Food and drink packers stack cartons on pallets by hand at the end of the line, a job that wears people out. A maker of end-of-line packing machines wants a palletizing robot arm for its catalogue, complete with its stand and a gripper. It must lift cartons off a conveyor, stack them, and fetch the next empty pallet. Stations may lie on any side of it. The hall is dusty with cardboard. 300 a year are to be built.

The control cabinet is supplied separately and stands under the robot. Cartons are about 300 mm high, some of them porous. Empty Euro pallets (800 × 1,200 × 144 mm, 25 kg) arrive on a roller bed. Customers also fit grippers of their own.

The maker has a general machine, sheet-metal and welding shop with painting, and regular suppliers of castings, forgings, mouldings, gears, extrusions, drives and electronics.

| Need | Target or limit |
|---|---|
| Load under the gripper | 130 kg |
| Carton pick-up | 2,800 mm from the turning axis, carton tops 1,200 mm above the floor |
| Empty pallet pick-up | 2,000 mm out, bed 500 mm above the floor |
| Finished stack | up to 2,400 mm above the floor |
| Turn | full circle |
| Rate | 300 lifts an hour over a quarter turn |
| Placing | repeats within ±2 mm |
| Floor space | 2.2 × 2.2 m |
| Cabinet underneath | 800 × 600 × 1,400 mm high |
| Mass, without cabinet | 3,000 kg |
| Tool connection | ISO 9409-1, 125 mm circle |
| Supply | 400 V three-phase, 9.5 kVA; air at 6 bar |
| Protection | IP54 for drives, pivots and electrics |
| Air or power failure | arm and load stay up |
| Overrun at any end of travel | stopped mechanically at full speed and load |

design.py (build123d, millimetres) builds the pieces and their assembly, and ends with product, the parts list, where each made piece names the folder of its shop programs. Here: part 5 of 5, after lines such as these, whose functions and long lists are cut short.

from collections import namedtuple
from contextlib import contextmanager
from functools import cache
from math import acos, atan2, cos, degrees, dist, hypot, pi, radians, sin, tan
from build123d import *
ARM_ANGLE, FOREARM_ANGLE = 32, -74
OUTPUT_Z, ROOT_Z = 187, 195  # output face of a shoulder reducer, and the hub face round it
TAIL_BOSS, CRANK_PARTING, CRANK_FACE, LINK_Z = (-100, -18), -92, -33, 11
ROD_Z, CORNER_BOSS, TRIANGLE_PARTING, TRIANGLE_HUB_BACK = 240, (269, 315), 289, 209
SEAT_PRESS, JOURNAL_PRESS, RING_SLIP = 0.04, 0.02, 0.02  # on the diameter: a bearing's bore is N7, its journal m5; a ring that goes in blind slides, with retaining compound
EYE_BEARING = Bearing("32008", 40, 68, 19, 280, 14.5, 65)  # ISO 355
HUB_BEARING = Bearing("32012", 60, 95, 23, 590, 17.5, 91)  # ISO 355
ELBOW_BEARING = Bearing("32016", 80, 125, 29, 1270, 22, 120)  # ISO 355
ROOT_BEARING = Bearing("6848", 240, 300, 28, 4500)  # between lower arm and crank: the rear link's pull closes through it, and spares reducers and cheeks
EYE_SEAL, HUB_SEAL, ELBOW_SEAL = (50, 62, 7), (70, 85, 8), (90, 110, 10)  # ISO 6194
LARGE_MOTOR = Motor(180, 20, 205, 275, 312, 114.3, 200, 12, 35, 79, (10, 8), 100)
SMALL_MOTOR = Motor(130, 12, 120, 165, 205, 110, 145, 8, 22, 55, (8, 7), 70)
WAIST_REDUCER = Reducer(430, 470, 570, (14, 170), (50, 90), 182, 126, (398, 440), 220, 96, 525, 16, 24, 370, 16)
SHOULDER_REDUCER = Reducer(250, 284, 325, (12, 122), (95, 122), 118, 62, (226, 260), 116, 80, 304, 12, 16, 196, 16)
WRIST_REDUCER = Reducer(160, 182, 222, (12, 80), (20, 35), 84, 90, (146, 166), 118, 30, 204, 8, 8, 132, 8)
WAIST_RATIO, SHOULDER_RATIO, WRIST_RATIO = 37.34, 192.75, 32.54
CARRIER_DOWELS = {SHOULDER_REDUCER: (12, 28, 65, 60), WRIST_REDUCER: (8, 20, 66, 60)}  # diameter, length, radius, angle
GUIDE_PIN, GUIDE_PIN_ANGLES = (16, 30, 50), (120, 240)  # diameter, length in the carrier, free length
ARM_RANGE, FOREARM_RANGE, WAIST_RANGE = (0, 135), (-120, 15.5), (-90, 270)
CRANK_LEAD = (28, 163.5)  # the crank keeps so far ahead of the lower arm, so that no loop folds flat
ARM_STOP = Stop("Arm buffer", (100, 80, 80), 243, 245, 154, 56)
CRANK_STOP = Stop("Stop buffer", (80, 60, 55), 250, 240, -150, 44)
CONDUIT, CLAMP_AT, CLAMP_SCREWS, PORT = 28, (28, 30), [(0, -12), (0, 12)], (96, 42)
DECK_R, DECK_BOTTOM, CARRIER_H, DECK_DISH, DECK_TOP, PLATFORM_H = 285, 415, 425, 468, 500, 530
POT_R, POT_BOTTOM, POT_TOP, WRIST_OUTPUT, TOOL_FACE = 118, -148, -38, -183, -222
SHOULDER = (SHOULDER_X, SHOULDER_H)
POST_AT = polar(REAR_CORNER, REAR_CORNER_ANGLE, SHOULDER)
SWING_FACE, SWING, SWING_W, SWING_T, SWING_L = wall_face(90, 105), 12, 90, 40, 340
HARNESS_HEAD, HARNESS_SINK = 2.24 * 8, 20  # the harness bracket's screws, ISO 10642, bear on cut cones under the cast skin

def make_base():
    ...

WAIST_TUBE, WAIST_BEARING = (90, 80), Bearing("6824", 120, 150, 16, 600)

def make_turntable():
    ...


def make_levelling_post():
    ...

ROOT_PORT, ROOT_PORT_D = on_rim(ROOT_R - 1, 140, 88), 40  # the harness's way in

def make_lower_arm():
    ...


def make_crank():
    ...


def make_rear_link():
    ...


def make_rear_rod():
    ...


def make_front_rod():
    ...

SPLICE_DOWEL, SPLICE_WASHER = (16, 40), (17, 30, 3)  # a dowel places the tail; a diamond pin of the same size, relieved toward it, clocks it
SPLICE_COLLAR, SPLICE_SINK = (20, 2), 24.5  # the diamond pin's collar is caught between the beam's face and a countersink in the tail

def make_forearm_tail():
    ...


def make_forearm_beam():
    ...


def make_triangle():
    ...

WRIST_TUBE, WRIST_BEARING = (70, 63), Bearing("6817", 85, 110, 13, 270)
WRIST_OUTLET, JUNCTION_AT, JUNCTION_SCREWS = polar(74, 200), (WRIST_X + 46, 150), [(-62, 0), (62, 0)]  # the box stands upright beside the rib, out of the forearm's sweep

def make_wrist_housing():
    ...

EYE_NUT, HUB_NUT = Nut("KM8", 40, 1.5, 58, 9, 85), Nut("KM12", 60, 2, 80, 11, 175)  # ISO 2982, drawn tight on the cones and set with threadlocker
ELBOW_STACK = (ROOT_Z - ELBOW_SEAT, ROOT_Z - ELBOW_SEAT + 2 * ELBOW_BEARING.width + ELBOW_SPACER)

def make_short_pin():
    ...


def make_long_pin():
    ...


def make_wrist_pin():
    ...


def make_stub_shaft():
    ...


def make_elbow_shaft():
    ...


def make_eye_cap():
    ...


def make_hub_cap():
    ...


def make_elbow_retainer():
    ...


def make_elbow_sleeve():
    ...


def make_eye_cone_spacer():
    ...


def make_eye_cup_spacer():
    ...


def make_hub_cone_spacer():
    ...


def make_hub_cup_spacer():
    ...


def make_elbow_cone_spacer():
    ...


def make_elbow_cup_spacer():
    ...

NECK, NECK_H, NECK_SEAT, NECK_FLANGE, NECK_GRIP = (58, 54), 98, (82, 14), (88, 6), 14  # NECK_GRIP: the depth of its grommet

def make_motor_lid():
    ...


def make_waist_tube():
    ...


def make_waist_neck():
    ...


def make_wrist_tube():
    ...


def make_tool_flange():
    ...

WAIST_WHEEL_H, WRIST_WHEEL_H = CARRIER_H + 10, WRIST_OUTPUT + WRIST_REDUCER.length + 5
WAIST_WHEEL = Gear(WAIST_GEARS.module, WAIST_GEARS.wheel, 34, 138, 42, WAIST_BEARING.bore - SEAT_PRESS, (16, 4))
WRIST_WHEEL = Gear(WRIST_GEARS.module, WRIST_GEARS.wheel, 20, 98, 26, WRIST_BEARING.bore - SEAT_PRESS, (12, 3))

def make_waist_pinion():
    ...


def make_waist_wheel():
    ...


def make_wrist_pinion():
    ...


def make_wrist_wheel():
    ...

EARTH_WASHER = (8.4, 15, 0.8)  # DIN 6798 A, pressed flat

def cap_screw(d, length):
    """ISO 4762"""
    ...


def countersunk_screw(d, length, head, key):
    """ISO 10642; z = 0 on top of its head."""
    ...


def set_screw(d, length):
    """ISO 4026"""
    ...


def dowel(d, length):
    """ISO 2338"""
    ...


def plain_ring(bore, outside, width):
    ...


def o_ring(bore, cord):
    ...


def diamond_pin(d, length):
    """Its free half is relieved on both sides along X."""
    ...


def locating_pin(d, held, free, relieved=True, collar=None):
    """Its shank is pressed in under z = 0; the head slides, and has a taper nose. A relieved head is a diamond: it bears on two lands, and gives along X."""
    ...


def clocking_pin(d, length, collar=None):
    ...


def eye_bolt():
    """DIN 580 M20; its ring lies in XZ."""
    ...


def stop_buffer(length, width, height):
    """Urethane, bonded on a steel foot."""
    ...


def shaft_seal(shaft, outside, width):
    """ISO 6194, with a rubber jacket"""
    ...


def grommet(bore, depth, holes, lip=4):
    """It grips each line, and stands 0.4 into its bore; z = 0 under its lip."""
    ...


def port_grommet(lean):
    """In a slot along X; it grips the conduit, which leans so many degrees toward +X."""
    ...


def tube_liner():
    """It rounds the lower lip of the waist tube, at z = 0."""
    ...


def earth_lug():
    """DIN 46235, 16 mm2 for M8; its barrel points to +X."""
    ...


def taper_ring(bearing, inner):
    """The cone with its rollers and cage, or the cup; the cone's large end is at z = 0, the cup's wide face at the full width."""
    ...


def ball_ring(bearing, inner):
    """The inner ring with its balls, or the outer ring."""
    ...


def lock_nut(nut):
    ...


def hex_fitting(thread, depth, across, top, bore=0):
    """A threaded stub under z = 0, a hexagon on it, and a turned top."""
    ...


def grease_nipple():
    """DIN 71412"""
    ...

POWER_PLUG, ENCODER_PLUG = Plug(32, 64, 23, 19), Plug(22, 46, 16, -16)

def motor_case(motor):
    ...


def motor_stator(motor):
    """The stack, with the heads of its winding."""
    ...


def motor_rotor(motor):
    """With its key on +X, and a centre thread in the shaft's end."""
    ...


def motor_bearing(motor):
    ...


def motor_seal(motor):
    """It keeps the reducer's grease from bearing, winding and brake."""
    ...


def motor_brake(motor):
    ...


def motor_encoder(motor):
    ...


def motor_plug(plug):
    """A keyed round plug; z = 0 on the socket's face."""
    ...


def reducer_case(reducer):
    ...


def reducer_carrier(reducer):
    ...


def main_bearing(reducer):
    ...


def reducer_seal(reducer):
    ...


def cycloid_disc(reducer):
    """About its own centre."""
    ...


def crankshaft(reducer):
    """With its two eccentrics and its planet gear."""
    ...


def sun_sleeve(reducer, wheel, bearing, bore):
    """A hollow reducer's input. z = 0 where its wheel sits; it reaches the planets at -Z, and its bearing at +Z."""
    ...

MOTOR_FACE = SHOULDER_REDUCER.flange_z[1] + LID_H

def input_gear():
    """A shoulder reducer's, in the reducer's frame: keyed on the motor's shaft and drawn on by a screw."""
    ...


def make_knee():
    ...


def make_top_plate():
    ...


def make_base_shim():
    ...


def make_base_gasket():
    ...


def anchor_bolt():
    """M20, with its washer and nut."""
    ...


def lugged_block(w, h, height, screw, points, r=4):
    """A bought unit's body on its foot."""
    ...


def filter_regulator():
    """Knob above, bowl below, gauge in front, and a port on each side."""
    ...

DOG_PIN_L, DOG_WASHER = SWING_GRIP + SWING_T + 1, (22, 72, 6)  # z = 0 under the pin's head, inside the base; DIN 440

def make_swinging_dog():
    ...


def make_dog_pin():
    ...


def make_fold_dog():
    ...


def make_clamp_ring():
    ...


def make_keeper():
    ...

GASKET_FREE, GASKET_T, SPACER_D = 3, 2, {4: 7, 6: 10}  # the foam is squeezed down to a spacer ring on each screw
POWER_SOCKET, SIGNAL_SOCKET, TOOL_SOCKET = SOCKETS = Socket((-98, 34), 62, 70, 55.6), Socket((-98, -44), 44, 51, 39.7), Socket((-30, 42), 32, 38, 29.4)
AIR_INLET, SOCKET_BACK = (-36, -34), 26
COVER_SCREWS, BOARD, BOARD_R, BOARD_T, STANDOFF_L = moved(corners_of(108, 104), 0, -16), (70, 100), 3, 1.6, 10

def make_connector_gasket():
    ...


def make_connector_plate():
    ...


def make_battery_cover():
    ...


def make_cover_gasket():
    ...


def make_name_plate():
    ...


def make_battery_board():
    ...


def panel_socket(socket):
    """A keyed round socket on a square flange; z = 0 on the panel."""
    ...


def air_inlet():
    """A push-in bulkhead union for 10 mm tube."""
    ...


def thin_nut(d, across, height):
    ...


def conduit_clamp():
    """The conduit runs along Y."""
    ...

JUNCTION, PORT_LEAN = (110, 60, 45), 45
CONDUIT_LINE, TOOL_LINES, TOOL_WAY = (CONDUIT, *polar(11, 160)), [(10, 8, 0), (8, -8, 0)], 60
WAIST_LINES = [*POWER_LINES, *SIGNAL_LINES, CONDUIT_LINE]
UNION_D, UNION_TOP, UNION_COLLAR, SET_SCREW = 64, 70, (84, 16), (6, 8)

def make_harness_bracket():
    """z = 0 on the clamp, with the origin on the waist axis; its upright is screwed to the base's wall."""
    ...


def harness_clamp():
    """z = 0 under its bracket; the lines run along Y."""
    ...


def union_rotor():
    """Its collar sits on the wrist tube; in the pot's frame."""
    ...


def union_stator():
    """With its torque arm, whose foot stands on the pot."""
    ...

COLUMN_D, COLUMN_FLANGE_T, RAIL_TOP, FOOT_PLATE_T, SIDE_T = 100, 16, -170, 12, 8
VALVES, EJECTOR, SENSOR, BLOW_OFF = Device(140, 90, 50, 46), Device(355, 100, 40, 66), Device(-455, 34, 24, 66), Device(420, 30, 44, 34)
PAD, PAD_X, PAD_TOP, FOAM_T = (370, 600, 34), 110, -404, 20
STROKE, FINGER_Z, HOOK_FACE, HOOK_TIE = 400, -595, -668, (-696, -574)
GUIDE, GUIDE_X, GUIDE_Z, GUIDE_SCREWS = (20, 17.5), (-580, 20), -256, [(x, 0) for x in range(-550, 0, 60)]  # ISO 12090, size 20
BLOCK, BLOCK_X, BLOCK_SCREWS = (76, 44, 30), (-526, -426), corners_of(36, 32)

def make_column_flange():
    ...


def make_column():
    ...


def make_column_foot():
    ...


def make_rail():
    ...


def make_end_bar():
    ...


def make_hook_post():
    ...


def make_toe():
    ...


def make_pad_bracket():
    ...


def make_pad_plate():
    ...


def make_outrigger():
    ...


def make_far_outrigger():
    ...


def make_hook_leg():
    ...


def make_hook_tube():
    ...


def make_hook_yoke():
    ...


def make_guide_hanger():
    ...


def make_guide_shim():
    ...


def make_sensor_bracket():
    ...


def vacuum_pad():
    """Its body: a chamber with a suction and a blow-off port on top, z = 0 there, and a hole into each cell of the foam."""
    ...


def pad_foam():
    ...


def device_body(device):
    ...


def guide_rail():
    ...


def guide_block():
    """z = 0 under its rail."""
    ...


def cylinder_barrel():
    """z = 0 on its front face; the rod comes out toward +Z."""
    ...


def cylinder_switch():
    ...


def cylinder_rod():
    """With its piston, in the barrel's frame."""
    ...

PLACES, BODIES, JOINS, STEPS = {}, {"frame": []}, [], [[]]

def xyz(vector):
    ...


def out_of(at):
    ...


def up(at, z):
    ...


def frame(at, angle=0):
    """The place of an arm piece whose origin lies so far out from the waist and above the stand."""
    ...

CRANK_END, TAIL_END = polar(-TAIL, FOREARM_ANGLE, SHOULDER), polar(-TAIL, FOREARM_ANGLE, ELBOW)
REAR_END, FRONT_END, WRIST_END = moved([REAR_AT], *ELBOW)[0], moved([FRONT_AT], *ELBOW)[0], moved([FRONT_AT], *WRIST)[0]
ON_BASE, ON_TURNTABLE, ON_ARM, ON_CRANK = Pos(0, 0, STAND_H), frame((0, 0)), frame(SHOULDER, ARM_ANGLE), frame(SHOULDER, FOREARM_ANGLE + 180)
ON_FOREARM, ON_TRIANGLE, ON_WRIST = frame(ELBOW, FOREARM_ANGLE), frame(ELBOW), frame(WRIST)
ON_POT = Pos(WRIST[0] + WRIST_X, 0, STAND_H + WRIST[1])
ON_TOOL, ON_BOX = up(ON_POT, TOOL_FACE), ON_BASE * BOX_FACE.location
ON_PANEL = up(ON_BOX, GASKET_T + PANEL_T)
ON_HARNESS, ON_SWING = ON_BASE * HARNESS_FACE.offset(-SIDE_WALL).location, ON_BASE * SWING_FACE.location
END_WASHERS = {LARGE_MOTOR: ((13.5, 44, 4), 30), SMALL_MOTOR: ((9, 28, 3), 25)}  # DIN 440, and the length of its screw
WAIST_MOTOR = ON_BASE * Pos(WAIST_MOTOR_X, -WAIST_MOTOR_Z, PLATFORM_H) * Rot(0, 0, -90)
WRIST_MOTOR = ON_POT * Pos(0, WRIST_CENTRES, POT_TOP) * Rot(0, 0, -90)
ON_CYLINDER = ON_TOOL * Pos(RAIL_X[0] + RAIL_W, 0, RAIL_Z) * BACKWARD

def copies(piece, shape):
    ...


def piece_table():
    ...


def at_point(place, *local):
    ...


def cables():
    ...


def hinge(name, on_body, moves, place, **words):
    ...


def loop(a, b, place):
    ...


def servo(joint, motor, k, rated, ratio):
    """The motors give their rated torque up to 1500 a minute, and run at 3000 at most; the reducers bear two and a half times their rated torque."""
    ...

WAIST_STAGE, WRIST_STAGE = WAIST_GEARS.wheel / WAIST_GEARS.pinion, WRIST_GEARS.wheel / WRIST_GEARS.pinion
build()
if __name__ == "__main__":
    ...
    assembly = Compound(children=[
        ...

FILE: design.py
        *copies("Knee", make_knee()),  # Knee
        *copies("Top plate", make_top_plate()),  # Top plate
        *copies("Anchor bolt", anchor_bolt()),  # Anchor bolt
        *copies("Filter regulator", filter_regulator()),  # Filter regulator
        *copies("Base dowel", dowel(20, 50)),  # Base dowel
        *copies("Diamond pin", diamond_pin(20 - RING_SLIP, 50)),  # Diamond pin
        *copies("Base shim", make_base_shim()),  # Base shim
        *copies("Base gasket", make_base_gasket()),  # Base gasket
        *copies("Base", make_base()),  # Base
        *copies("Harness bracket", make_harness_bracket()),  # Harness bracket
        *copies("Harness clamp", harness_clamp()),  # Harness clamp
        *copies("Swinging dog", make_swinging_dog()),  # Swinging dog
        *copies("Dog pin", make_dog_pin()),  # Dog pin
        *copies("End washer M20", plain_ring(*DOG_WASHER)),  # End washer M20
        *copies("Washer M20", plain_ring(21, 37, 3)),  # Washer M20
        *copies("Earth lug", earth_lug()),  # Earth lug
        *copies("Earth washer", plain_ring(*EARTH_WASHER)),  # Earth washer
        *copies("Connector gasket", make_connector_gasket()),  # Connector gasket
        *copies("Spacer M6", plain_ring(6.4, SPACER_D[6], GASKET_T)),  # Spacer M6
        *copies("Connector plate", make_connector_plate()),  # Connector plate
        *copies("Power socket", panel_socket(POWER_SOCKET)),  # Power socket
        *copies("Signal socket", panel_socket(SIGNAL_SOCKET)),  # Signal socket
        *copies("Tool socket", panel_socket(TOOL_SOCKET)),  # Tool socket
        *copies("Air inlet", air_inlet()),  # Air inlet
        *copies("Air inlet nut", thin_nut(18, 22, 5)),  # Air inlet nut
        *copies("Cover gasket", make_cover_gasket()),  # Cover gasket
        *copies("Spacer M4", plain_ring(4.3, SPACER_D[4], GASKET_T)),  # Spacer M4
        *copies("Battery cover", make_battery_cover()),  # Battery cover
        *copies("Standoff", plain_ring(3, 4.2, STANDOFF_L)),  # Standoff
        *copies("Battery board", make_battery_board()),  # Battery board
        *copies("Name plate", make_name_plate()),  # Name plate
        *copies("Waist reducer case", reducer_case(WAIST_REDUCER)),  # Waist reducer case
        *copies("Waist reducer carrier", reducer_carrier(WAIST_REDUCER)),  # Waist reducer carrier
        *copies("Waist reducer main bearing", main_bearing(WAIST_REDUCER)),  # Waist reducer main bearing
        *copies("Waist reducer seal", reducer_seal(WAIST_REDUCER)),  # Waist reducer seal
        *copies("Waist reducer disc", cycloid_disc(WAIST_REDUCER)),  # Waist reducer disc
        *copies("Waist reducer crankshaft", crankshaft(WAIST_REDUCER)),  # Waist reducer crankshaft
        *copies("Waist reducer sun", sun_sleeve(WAIST_REDUCER, WAIST_WHEEL, WAIST_BEARING, WAIST_TUBE[0] + 4)),  # Waist reducer sun
        *copies("Seal 90", shaft_seal(*ELBOW_SEAL)),  # Seal 90
        *copies("Waist wheel", make_waist_wheel()),  # Waist wheel
        *copies("Bearing 6824 outer ring", ball_ring(WAIST_BEARING, inner=False)),  # Bearing 6824 outer ring
        *copies("Bearing 6824 inner ring", ball_ring(WAIST_BEARING, inner=True)),  # Bearing 6824 inner ring
        *copies("Guide pin", locating_pin(*GUIDE_PIN, relieved=False)),  # Guide pin
        *copies("Diamond guide pin", locating_pin(*GUIDE_PIN)),  # Diamond guide pin
        *copies("Turntable", make_turntable()),  # Turntable
        *copies("Levelling post", make_levelling_post()),  # Levelling post
        *copies("Eye bolt", eye_bolt()),  # Eye bolt
        *copies("Waist tube", make_waist_tube()),  # Waist tube
        *copies("Tube liner", tube_liner()),  # Tube liner
        *copies("Waist neck", make_waist_neck()),  # Waist neck
        *copies("Waist grommet", grommet(NECK[1], NECK_GRIP, WAIST_LINES, (NECK[0] - NECK[1]) / 2)),  # Waist grommet
        *copies("Grease nipple", grease_nipple()),  # Grease nipple
        *copies("Drain plug", hex_fitting(8, 8, 13, [(4, 5)])),  # Drain plug
        *copies("Motor case", motor_case(LARGE_MOTOR)),  # Motor case
        *copies("Motor stator", motor_stator(LARGE_MOTOR)),  # Motor stator
        *copies("Motor brake", motor_brake(LARGE_MOTOR)),  # Motor brake
        *copies("Motor encoder", motor_encoder(LARGE_MOTOR)),  # Motor encoder
        *copies("Motor rotor", motor_rotor(LARGE_MOTOR)),  # Motor rotor
        *copies("Motor bearing", motor_bearing(LARGE_MOTOR)),  # Motor bearing
        *copies("Motor seal", motor_seal(LARGE_MOTOR)),  # Motor seal
        *copies("Power plug", motor_plug(POWER_PLUG)),  # Power plug
        *copies("Encoder plug", motor_plug(ENCODER_PLUG)),  # Encoder plug
        *copies("Waist pinion", make_waist_pinion()),  # Waist pinion
        *copies("End washer M12", plain_ring(*END_WASHERS[LARGE_MOTOR][0])),  # End washer M12
        *copies("Set screw", set_screw(*SET_SCREW)),  # Set screw
        *copies("Stop buffer", stop_buffer(*CRANK_STOP.buffer)),  # Stop buffer
        *copies("Arm buffer", stop_buffer(*ARM_STOP.buffer)),  # Arm buffer
        *copies("Shoulder reducer case", reducer_case(SHOULDER_REDUCER)),  # Shoulder reducer case
        *copies("Shoulder reducer carrier", reducer_carrier(SHOULDER_REDUCER)),  # Shoulder reducer carrier

        *copies("Shoulder reducer main bearing", main_bearing(SHOULDER_REDUCER)),  # Shoulder reducer main bearing
        *copies("Shoulder reducer seal", reducer_seal(SHOULDER_REDUCER)),  # Shoulder reducer seal
        *copies("Shoulder reducer disc", cycloid_disc(SHOULDER_REDUCER)),  # Shoulder reducer disc
        *copies("Shoulder reducer crankshaft", crankshaft(SHOULDER_REDUCER)),  # Shoulder reducer crankshaft
        *copies("Lower arm", make_lower_arm()),  # Lower arm
        *copies("Root grommet", grommet(ROOT_PORT_D, 16, [(CONDUIT, 0, 0)])),  # Root grommet
        *copies("Port grommet", port_grommet(PORT_LEAN)),  # Port grommet
        *copies("Fold dog", make_fold_dog()),  # Fold dog
        *copies("Bearing 6848 outer ring", ball_ring(ROOT_BEARING, inner=False)),  # Bearing 6848 outer ring
        *copies("Bearing 6848 inner ring", ball_ring(ROOT_BEARING, inner=True)),  # Bearing 6848 inner ring
        *copies("Motor lid", make_motor_lid()),  # Motor lid
        *copies("Input gear", input_gear()),  # Input gear
        *copies("Crank", make_crank()),  # Crank
        *copies("Clamp ring", make_clamp_ring()),  # Clamp ring
        *copies("Keeper", make_keeper()),  # Keeper
        *copies("Bearing 32016 outer ring", taper_ring(ELBOW_BEARING, inner=False)),  # Bearing 32016 outer ring
        *copies("Bearing 32016 inner ring", taper_ring(ELBOW_BEARING, inner=True)),  # Bearing 32016 inner ring
        *copies("Elbow cup spacer", make_elbow_cup_spacer()),  # Elbow cup spacer
        *copies("Elbow cone spacer", make_elbow_cone_spacer()),  # Elbow cone spacer
        *copies("Elbow retainer", make_elbow_retainer()),  # Elbow retainer
        *copies("Forearm beam", make_forearm_beam()),  # Forearm beam
        *copies("Forearm tail", make_forearm_tail()),  # Forearm tail
        *copies("Hardened washer", plain_ring(*SPLICE_WASHER)),  # Hardened washer
        *copies("Elbow shaft", make_elbow_shaft()),  # Elbow shaft
        *copies("Conduit clamp", conduit_clamp()),  # Conduit clamp
        *copies("Elbow sleeve", make_elbow_sleeve()),  # Elbow sleeve
        *copies("Triangle", make_triangle()),  # Triangle
        *copies("Seal 70", shaft_seal(*HUB_SEAL)),  # Seal 70
        *copies("Bearing 32012 outer ring", taper_ring(HUB_BEARING, inner=False)),  # Bearing 32012 outer ring
        *copies("Bearing 32012 inner ring", taper_ring(HUB_BEARING, inner=True)),  # Bearing 32012 inner ring
        *copies("Hub cup spacer", make_hub_cup_spacer()),  # Hub cup spacer
        *copies("Hub cone spacer", make_hub_cone_spacer()),  # Hub cone spacer
        *copies("Lock nut KM12", lock_nut(HUB_NUT)),  # Lock nut KM12
        *copies("Hub cap", make_hub_cap()),  # Hub cap
        *copies("Long pin", make_long_pin()),  # Long pin
        *copies("Rear link", make_rear_link()),  # Rear link
        *copies("Seal 50", shaft_seal(*EYE_SEAL)),  # Seal 50
        *copies("Bearing 32008 outer ring", taper_ring(EYE_BEARING, inner=False)),  # Bearing 32008 outer ring
        *copies("Bearing 32008 inner ring", taper_ring(EYE_BEARING, inner=True)),  # Bearing 32008 inner ring
        *copies("Eye cone spacer", make_eye_cone_spacer()),  # Eye cone spacer
        *copies("Eye cup spacer", make_eye_cup_spacer()),  # Eye cup spacer
        *copies("Lock nut KM8", lock_nut(EYE_NUT)),  # Lock nut KM8
        *copies("Eye cap", make_eye_cap()),  # Eye cap
        *copies("Wrist housing", make_wrist_housing()),  # Wrist housing
        *copies("Wrist reducer case", reducer_case(WRIST_REDUCER)),  # Wrist reducer case
        *copies("Wrist reducer carrier", reducer_carrier(WRIST_REDUCER)),  # Wrist reducer carrier
        *copies("Wrist reducer main bearing", main_bearing(WRIST_REDUCER)),  # Wrist reducer main bearing
        *copies("Wrist reducer seal", reducer_seal(WRIST_REDUCER)),  # Wrist reducer seal
        *copies("Wrist reducer disc", cycloid_disc(WRIST_REDUCER)),  # Wrist reducer disc
        *copies("Wrist reducer crankshaft", crankshaft(WRIST_REDUCER)),  # Wrist reducer crankshaft
        *copies("Wrist reducer sun", sun_sleeve(WRIST_REDUCER, WRIST_WHEEL, WRIST_BEARING, WRIST_TUBE[0] + 2)),  # Wrist reducer sun
        *copies("Wrist wheel", make_wrist_wheel()),  # Wrist wheel
        *copies("Bearing 6817 outer ring", ball_ring(WRIST_BEARING, inner=False)),  # Bearing 6817 outer ring
        *copies("Bearing 6817 inner ring", ball_ring(WRIST_BEARING, inner=True)),  # Bearing 6817 inner ring
        *copies("Tool flange", make_tool_flange()),  # Tool flange
        *copies("Wrist tube", make_wrist_tube()),  # Wrist tube
        *copies("Rotary union stator", union_stator()),  # Rotary union stator
        *copies("Rotary union rotor", union_rotor()),  # Rotary union rotor
        *copies("Junction box", lugged_block(*JUNCTION, 5, JUNCTION_SCREWS)),  # Junction box
        *copies("Wrist motor case", motor_case(SMALL_MOTOR)),  # Wrist motor case
        *copies("Wrist motor stator", motor_stator(SMALL_MOTOR)),  # Wrist motor stator
        *copies("Wrist motor brake", motor_brake(SMALL_MOTOR)),  # Wrist motor brake
        *copies("Wrist motor encoder", motor_encoder(SMALL_MOTOR)),  # Wrist motor encoder
        *copies("Wrist motor rotor", motor_rotor(SMALL_MOTOR)),  # Wrist motor rotor
        *copies("Wrist motor bearing", motor_bearing(SMALL_MOTOR)),  # Wrist motor bearing
        *copies("Wrist motor seal", motor_seal(SMALL_MOTOR)),  # Wrist motor seal
        *copies("Wrist pinion", make_wrist_pinion()),  # Wrist pinion
        *copies("End washer M8", plain_ring(*END_WASHERS[SMALL_MOTOR][0])),  # End washer M8
        *copies("Stub shaft", make_stub_shaft()),  # Stub shaft
        *copies("Short pin", make_short_pin()),  # Short pin
        *copies("Rear rod", make_rear_rod()),  # Rear rod
        *copies("Front rod", make_front_rod()),  # Front rod
        *copies("Wrist pin", make_wrist_pin()),  # Wrist pin
        *copies("Column flange", make_column_flange()),  # Column flange
        *copies("Column", make_column()),  # Column
        *copies("Column foot", make_column_foot()),  # Column foot
        *copies("Tool dowel", dowel(10, 20)),  # Tool dowel
        *copies("Column grommet", grommet(TOOL_WAY, FOOT_PLATE_T, TOOL_LINES)),  # Column grommet
        *copies("Rail", make_rail()),  # Rail
        *copies("End bar", make_end_bar()),  # End bar
        *copies("Hook post", make_hook_post()),  # Hook post
        *copies("Toe", make_toe()),  # Toe
        *copies("Pad plate", make_pad_plate()),  # Pad plate
        *copies("Pad bracket", make_pad_bracket()),  # Pad bracket
        *copies("Vacuum pad", vacuum_pad()),  # Vacuum pad
        *copies("Pad foam", pad_foam()),  # Pad foam
        *copies("Outrigger", make_outrigger()),  # Outrigger
        *copies("Far outrigger", make_far_outrigger()),  # Far outrigger
        *copies("Hook tube", make_hook_tube()),  # Hook tube
        *copies("Hook leg", make_hook_leg()),  # Hook leg
        *copies("Hook yoke", make_hook_yoke()),  # Hook yoke
        *copies("Guide rail", guide_rail()),  # Guide rail
        *copies("Guide block", guide_block()),  # Guide block
        *copies("Guide hanger", make_guide_hanger()),  # Guide hanger
        *copies("Guide shim", make_guide_shim()),  # Guide shim
        *copies("Cylinder barrel", cylinder_barrel()),  # Cylinder barrel
        *copies("Cylinder switch", cylinder_switch()),  # Cylinder switch
        *copies("Cylinder rod", cylinder_rod()),  # Cylinder rod
        *copies("Rod nut", thin_nut(12, 18, 6)),  # Rod nut
        *copies("Valve terminal", device_body(VALVES)),  # Valve terminal
        *copies("Vacuum ejector", device_body(EJECTOR)),  # Vacuum ejector
        *copies("Release valve", device_body(BLOW_OFF)),  # Release valve
        *copies("Sensor bracket", make_sensor_bracket()),  # Sensor bracket
        *copies("Pallet sensor", device_body(SENSOR)),  # Pallet sensor
        *copies("Diamond pin 8x20", clocking_pin(*CARRIER_DOWELS[WRIST_REDUCER][:2])),  # Diamond pin 8x20
        *copies("Dowel 10x50", dowel(10, 50)),  # Dowel 10x50
        *copies("Diamond pin 12x28", clocking_pin(*CARRIER_DOWELS[SHOULDER_REDUCER][:2])),  # Diamond pin 12x28
        *copies("Dowel 16x40", dowel(16, 40)),  # Dowel 16x40
        *copies("Diamond pin 16x40", clocking_pin(*SPLICE_DOWEL, SPLICE_COLLAR)),  # Diamond pin 16x40
        *copies("O-ring 330x3.5", o_ring(330, 3.5)),  # O-ring 330x3.5
        *copies("O-ring 122x2.5", o_ring(122, 2.5)),  # O-ring 122x2.5
        *copies("O-ring 228x3", o_ring(228, 3)),  # O-ring 228x3
        *copies("O-ring 272x3", o_ring(272, 3)),  # O-ring 272x3
        *copies("O-ring 186x2", o_ring(186, 2)),  # O-ring 186x2
        *copies("O-ring 100x2.5", o_ring(100, 2.5)),  # O-ring 100x2.5
        *copies("O-ring 115x2.5", o_ring(115, 2.5)),  # O-ring 115x2.5
        *copies("Screw M3x6", cap_screw(3, 6)),  # Screw M3x6
        *copies("Screw M4x8", cap_screw(4, 8)),  # Screw M4x8
        *copies("Screw M5x16", cap_screw(5, 16)),  # Screw M5x16
        *copies("Screw M5x25", cap_screw(5, 25)),  # Screw M5x25
        *copies("Screw M6x16", cap_screw(6, 16)),  # Screw M6x16
        *copies("Screw M6x20", cap_screw(6, 20)),  # Screw M6x20
        *copies("Screw M6x40", cap_screw(6, 40)),  # Screw M6x40
        *copies("Screw M8x12", cap_screw(8, 12)),  # Screw M8x12
        *copies("Screw M8x20", cap_screw(8, 20)),  # Screw M8x20
        *copies("Screw M8x25", cap_screw(8, 25)),  # Screw M8x25
        *copies("Screw M8x30", cap_screw(8, 30)),  # Screw M8x30
        *copies("Screw M8x40", cap_screw(8, 40)),  # Screw M8x40
        *copies("Countersunk screw M8x40", countersunk_screw(8, 40, HARNESS_HEAD, 5)),  # Countersunk screw M8x40
        *copies("Screw M8x45", cap_screw(8, 45)),  # Screw M8x45
        *copies("Screw M8x50", cap_screw(8, 50)),  # Screw M8x50
        *copies("Screw M10x30", cap_screw(10, 30)),  # Screw M10x30
        *copies("Screw M12x30", cap_screw(12, 30)),  # Screw M12x30
        *copies("Screw M12x35", cap_screw(12, 35)),  # Screw M12x35
        *copies("Screw M12x40", cap_screw(12, 40)),  # Screw M12x40
        *copies("Screw M12x60", cap_screw(12, 60)),  # Screw M12x60
        *copies("Screw M12x80", cap_screw(12, 80)),  # Screw M12x80
        *copies("Black screw M16x65", cap_screw(16, 65)),  # Black screw M16x65
        *copies("Screw M16x70", cap_screw(16, 70)),  # Screw M16x70
        *copies("Screw M16x120", cap_screw(16, 120)),  # Screw M16x120
        *copies("Screw M16x130", cap_screw(16, 130)),  # Screw M16x130
        *copies("Screw M20x30", cap_screw(20, 30)),  # Screw M20x30
        *copies("Screw M20x70", cap_screw(20, 70)),  # Screw M20x70
        *copies("Screw M20x80", cap_screw(20, 80)),  # Screw M20x80
    ])
    product = {
        "name": "Four-axis palletizing robot on a stand, with carton and pallet gripper",
        "yearly": 300,
        "pieces": piece_table(),
        "bodies": BODIES,
        "joins": JOINS,
        "joints": [
            hinge("waist", "frame", "turntable", up(ON_BASE, CARRIER_H), range=list(WAIST_RANGE)),
            # Lower arm and crank have these ranges only within CRANK_LEAD of each other, and the gripper is turned across before the arm folds fully
            hinge("lower arm", "turntable", "lower arm", up(ON_ARM, OUTPUT_Z), range=[a - ARM_ANGLE for a in ARM_RANGE], after={"crank": ARM_RANGE[1] + CRANK_LEAD[0] - FOREARM_ANGLE - 180, "flange": 90}),
            hinge("crank", "turntable", "crank", up(ON_CRANK, -OUTPUT_Z), range=[a - FOREARM_ANGLE for a in FOREARM_RANGE]),
            hinge("elbow", "lower arm", "forearm", up(ON_FOREARM, sum(ELBOW_STACK) / 2)),
            hinge("wrist pivot", "forearm", "wrist", ON_WRIST),
            hinge("flange", "wrist", "tool", up(ON_POT, WRIST_OUTPUT), range=[-360, 360]),
            hinge("crank pin", "crank", "rear link", up(frame(CRANK_END), LINK_Z)),
            hinge("triangle", "forearm", "triangle", up(ON_TRIANGLE, TRIANGLE_PARTING - 30)),
            hinge("post pin", "turntable", "rear rod", up(frame(POST_AT), ROD_Z)),
            hinge("front pin", "triangle", "front rod", up(frame(FRONT_END), ROD_Z)),
            hinge("waist gear", "turntable", "waist gear", up(ON_BASE, WAIST_WHEEL_H)),
            hinge("waist rotor", "turntable", "waist rotor", WAIST_MOTOR),
            hinge("lower arm rotor", "turntable", "lower arm rotor", up(frame(SHOULDER), OUTPUT_Z + MOTOR_FACE)),
            hinge("crank rotor", "turntable", "crank rotor", up(frame(SHOULDER), -OUTPUT_Z - MOTOR_FACE)),
            hinge("wrist gear", "wrist", "wrist gear", up(ON_POT, WRIST_WHEEL_H)),
            hinge("wrist rotor", "wrist", "wrist rotor", WRIST_MOTOR),
            hinge("swinging dog", "frame", "swinging dog", up(ON_SWING, SWING_T / 2), range=[-2 * SWING, 0]),
            {"name": "hook cylinder", "type": "slide", "on": "tool", "moves": "hook", "at": xyz(at_point(ON_TOOL, sum(BLOCK_X) / 2, 0, GUIDE_Z)), "axis": out_of(ON_CYLINDER), "range": [0, STROKE]},
        ],
        "stops": [*({"joint": "hook cylinder", "at": end, "between": ["Cylinder rod-1", "Cylinder barrel-1"]} for end in (0, STROKE)),
                  *({"joint": "swinging dog", "at": end, "between": ["Swinging dog-1", "Base-1"]} for end in (-2 * SWING, 0))],
        "followers": [{"joint": "swinging dog", "between": ["Swinging dog-1", "Turntable-1"], "pushed": True}],
        "loops": [loop("rear link", "forearm", up(frame(TAIL_END), LINK_Z)), loop("rear rod", "triangle", up(frame(REAR_END), ROD_Z)),
                  loop("front rod", "wrist", up(frame(WRIST_END), ROD_Z))],
        "couples": [
            {"follows": "waist gear", "drive": "waist", "ratio": WAIST_RATIO - 1, "between": ["Waist reducer sun-1", "Waist reducer crankshaft-1"], "unit": True},
            {"follows": "waist rotor", "drive": "waist gear", "ratio": -WAIST_STAGE, "between": ["Waist pinion-1", "Waist wheel-1"]},
            {"follows": "lower arm rotor", "drive": "lower arm", "ratio": SHOULDER_RATIO, "between": ["Input gear-1", "Shoulder reducer crankshaft-1"], "unit": True},
            {"follows": "crank rotor", "drive": "crank", "ratio": SHOULDER_RATIO, "between": ["Input gear-2", "Shoulder reducer crankshaft-4"], "unit": True},
            {"follows": "wrist gear", "drive": "flange", "ratio": WRIST_RATIO, "between": ["Wrist reducer sun-1", "Wrist reducer crankshaft-1"], "unit": True},
            {"follows": "wrist rotor", "drive": "wrist gear", "ratio": -WRIST_STAGE, "between": ["Wrist pinion-1", "Wrist wheel-1"]},
        ],
        # Within CRANK_LEAD, weight and payload ask at most 3400 N m of the crank. Of the lower arm they ask 5200 when it is level, which is for seconds only, and less than
        # its rated torque from 20 degrees up. The rest, up to the peak, speeds them up.
        # The speeds are those of the empty gripper. With a load the controller holds the tool to 5 m/s2 and each motor to its power, which keeps the
        # reducers' bearings within their moments: 20 kN m at the waist, 11 at the shoulders and 1.76 at the wrist.
        "drives": [servo("waist", "Motor", 1, 3400, (WAIST_RATIO - 1) * WAIST_STAGE), servo("lower arm", "Motor", 2, 4900, SHOULDER_RATIO), servo("crank", "Motor", 3, 4900, SHOULDER_RATIO),
                   servo("flange", "Wrist motor", 1, 490, WRIST_RATIO * WRIST_STAGE), {"joint": "hook cylinder", "by": ["Cylinder barrel-1", "Cylinder rod-1"], "rated": 630, "peak": 750, "speed": 400}],
        "tools": [{"on": "Vacuum pad-1", "at": xyz(at_point(ON_TOOL, PAD_X, 0, PAD_TOP - PAD[2] - FOAM_T)), "payload_kg": 130}],  # 195 kg at the flange, with the gripper
        # The cabinet (400 V three-phase, 9.5 kVA, 20 A breaker) is left out. Its two-channel stop circuit, with the cell's gate, cuts the four servo stages and drops the brakes.
        # Each stage limits its motor's current, and trips on that motor's thermistor.
        # Servo stages 1 to 3, 400 V, 17 A rated and 42 A peak: power socket, a 14 mm cable (4 x 4 mm2, brake and thermistor pairs) to each large motor's plug.
        # Servo stage 4, 400 V, 6 A rated and 16 A peak: power socket, conduit, junction box, 10 mm cable (4 x 1.5 mm2, brake and thermistor pairs).
        # The power socket's poles: 12 phases, 8 for the brakes (24 V, 1.2 A each, from the safety relay's outputs), 8 for the thermistors, and earth.
        # Earth: from that pole a 6 mm2 lead to a lug in the base, and a core in each motor cable; a 16 mm2 strap from base to stand.
        # Encoders, 5 V, 0.2 A each, to the stages' inputs: signal socket (4 x 7 poles) and 8 mm cables; the wrist's by conduit, junction box and 7 mm cable.
        # Encoder memory, 3.6 V, 0.2 mA, from the battery board: a 4 mm lead to the signal socket, then in the encoder cables.
        # Tool, 24 V, 2 A, earth and fieldbus: tool socket, conduit, junction box, slip ring, 8 mm cable to the valve terminal.
        # Pallet sensor, vacuum switch (5 mm leads) and the cylinder's three switches (3 mm) have inputs there, the release valve (4 mm, 0.1 A) an output. The robot lifts a pallet only on "closed".
        # Air, 6 bar: the plant's line, filter regulator, inlet, 10 mm tube in the conduit, rotary union, valve terminal; 8 mm tubes to cylinder and ejector; 19 mm vacuum hose to the pad.
        # To set a carton down the ejector is shut off, and the release valve, fed from the terminal's gallery, blows into the pad by an 8 mm tube: its 5 L are filled in 0.35 s.
        # If air or power fail, the release valve stays shut, the others stay as they are and the non-return valve keeps the pad's vacuum; the vacuum switch stops the robot.
        # The nine cables through the waist are PUR robot cables with served screens, rated for a torsion of 360 degrees a metre each way and moving bends of 7.5 diameters; the air tube there is polyurethane.
        "cables": cables(),
        "order": STEPS[0],
        "show": [{"move": {"lower arm": 25, "crank": 25}, "seconds": 1},
                 {"move": {"waist": 180, "flange": -90, "hook cylinder": STROKE}, "seconds": 1.5},
                 {"move": {"lower arm": 0, "crank": 45, "hook cylinder": 0}, "seconds": 1},
                 {"move": {"lower arm": 40, "crank": 30, "waist": 0, "flange": 180}, "seconds": 1.5},
                 {"move": {"lower arm": 0, "crank": 0, "flange": 0}, "seconds": 1}],
        "stands": False,
        "mounted": [f"{piece}-{k + 1}" for piece in ("Foot plate", "Anchor bolt") for k in range(len(PLACES[piece]))],
        # IP54 holds for drives, pivots and connector box; the hollow arms are open at their ports
        "spec": {"grams": 2460000, "volts": 400, "watts": 9500, "ip": 54, "mates": [["Tool flange-1", "PCD 125"]],
                 "flows": [{"of": "air", "bar": 6, "in": xyz(at_point(ON_PANEL, *AIR_INLET, 14)), "out": xyz(at_point(ON_PANEL, *AIR_INLET, -20)), "bore": 7}]},
    }
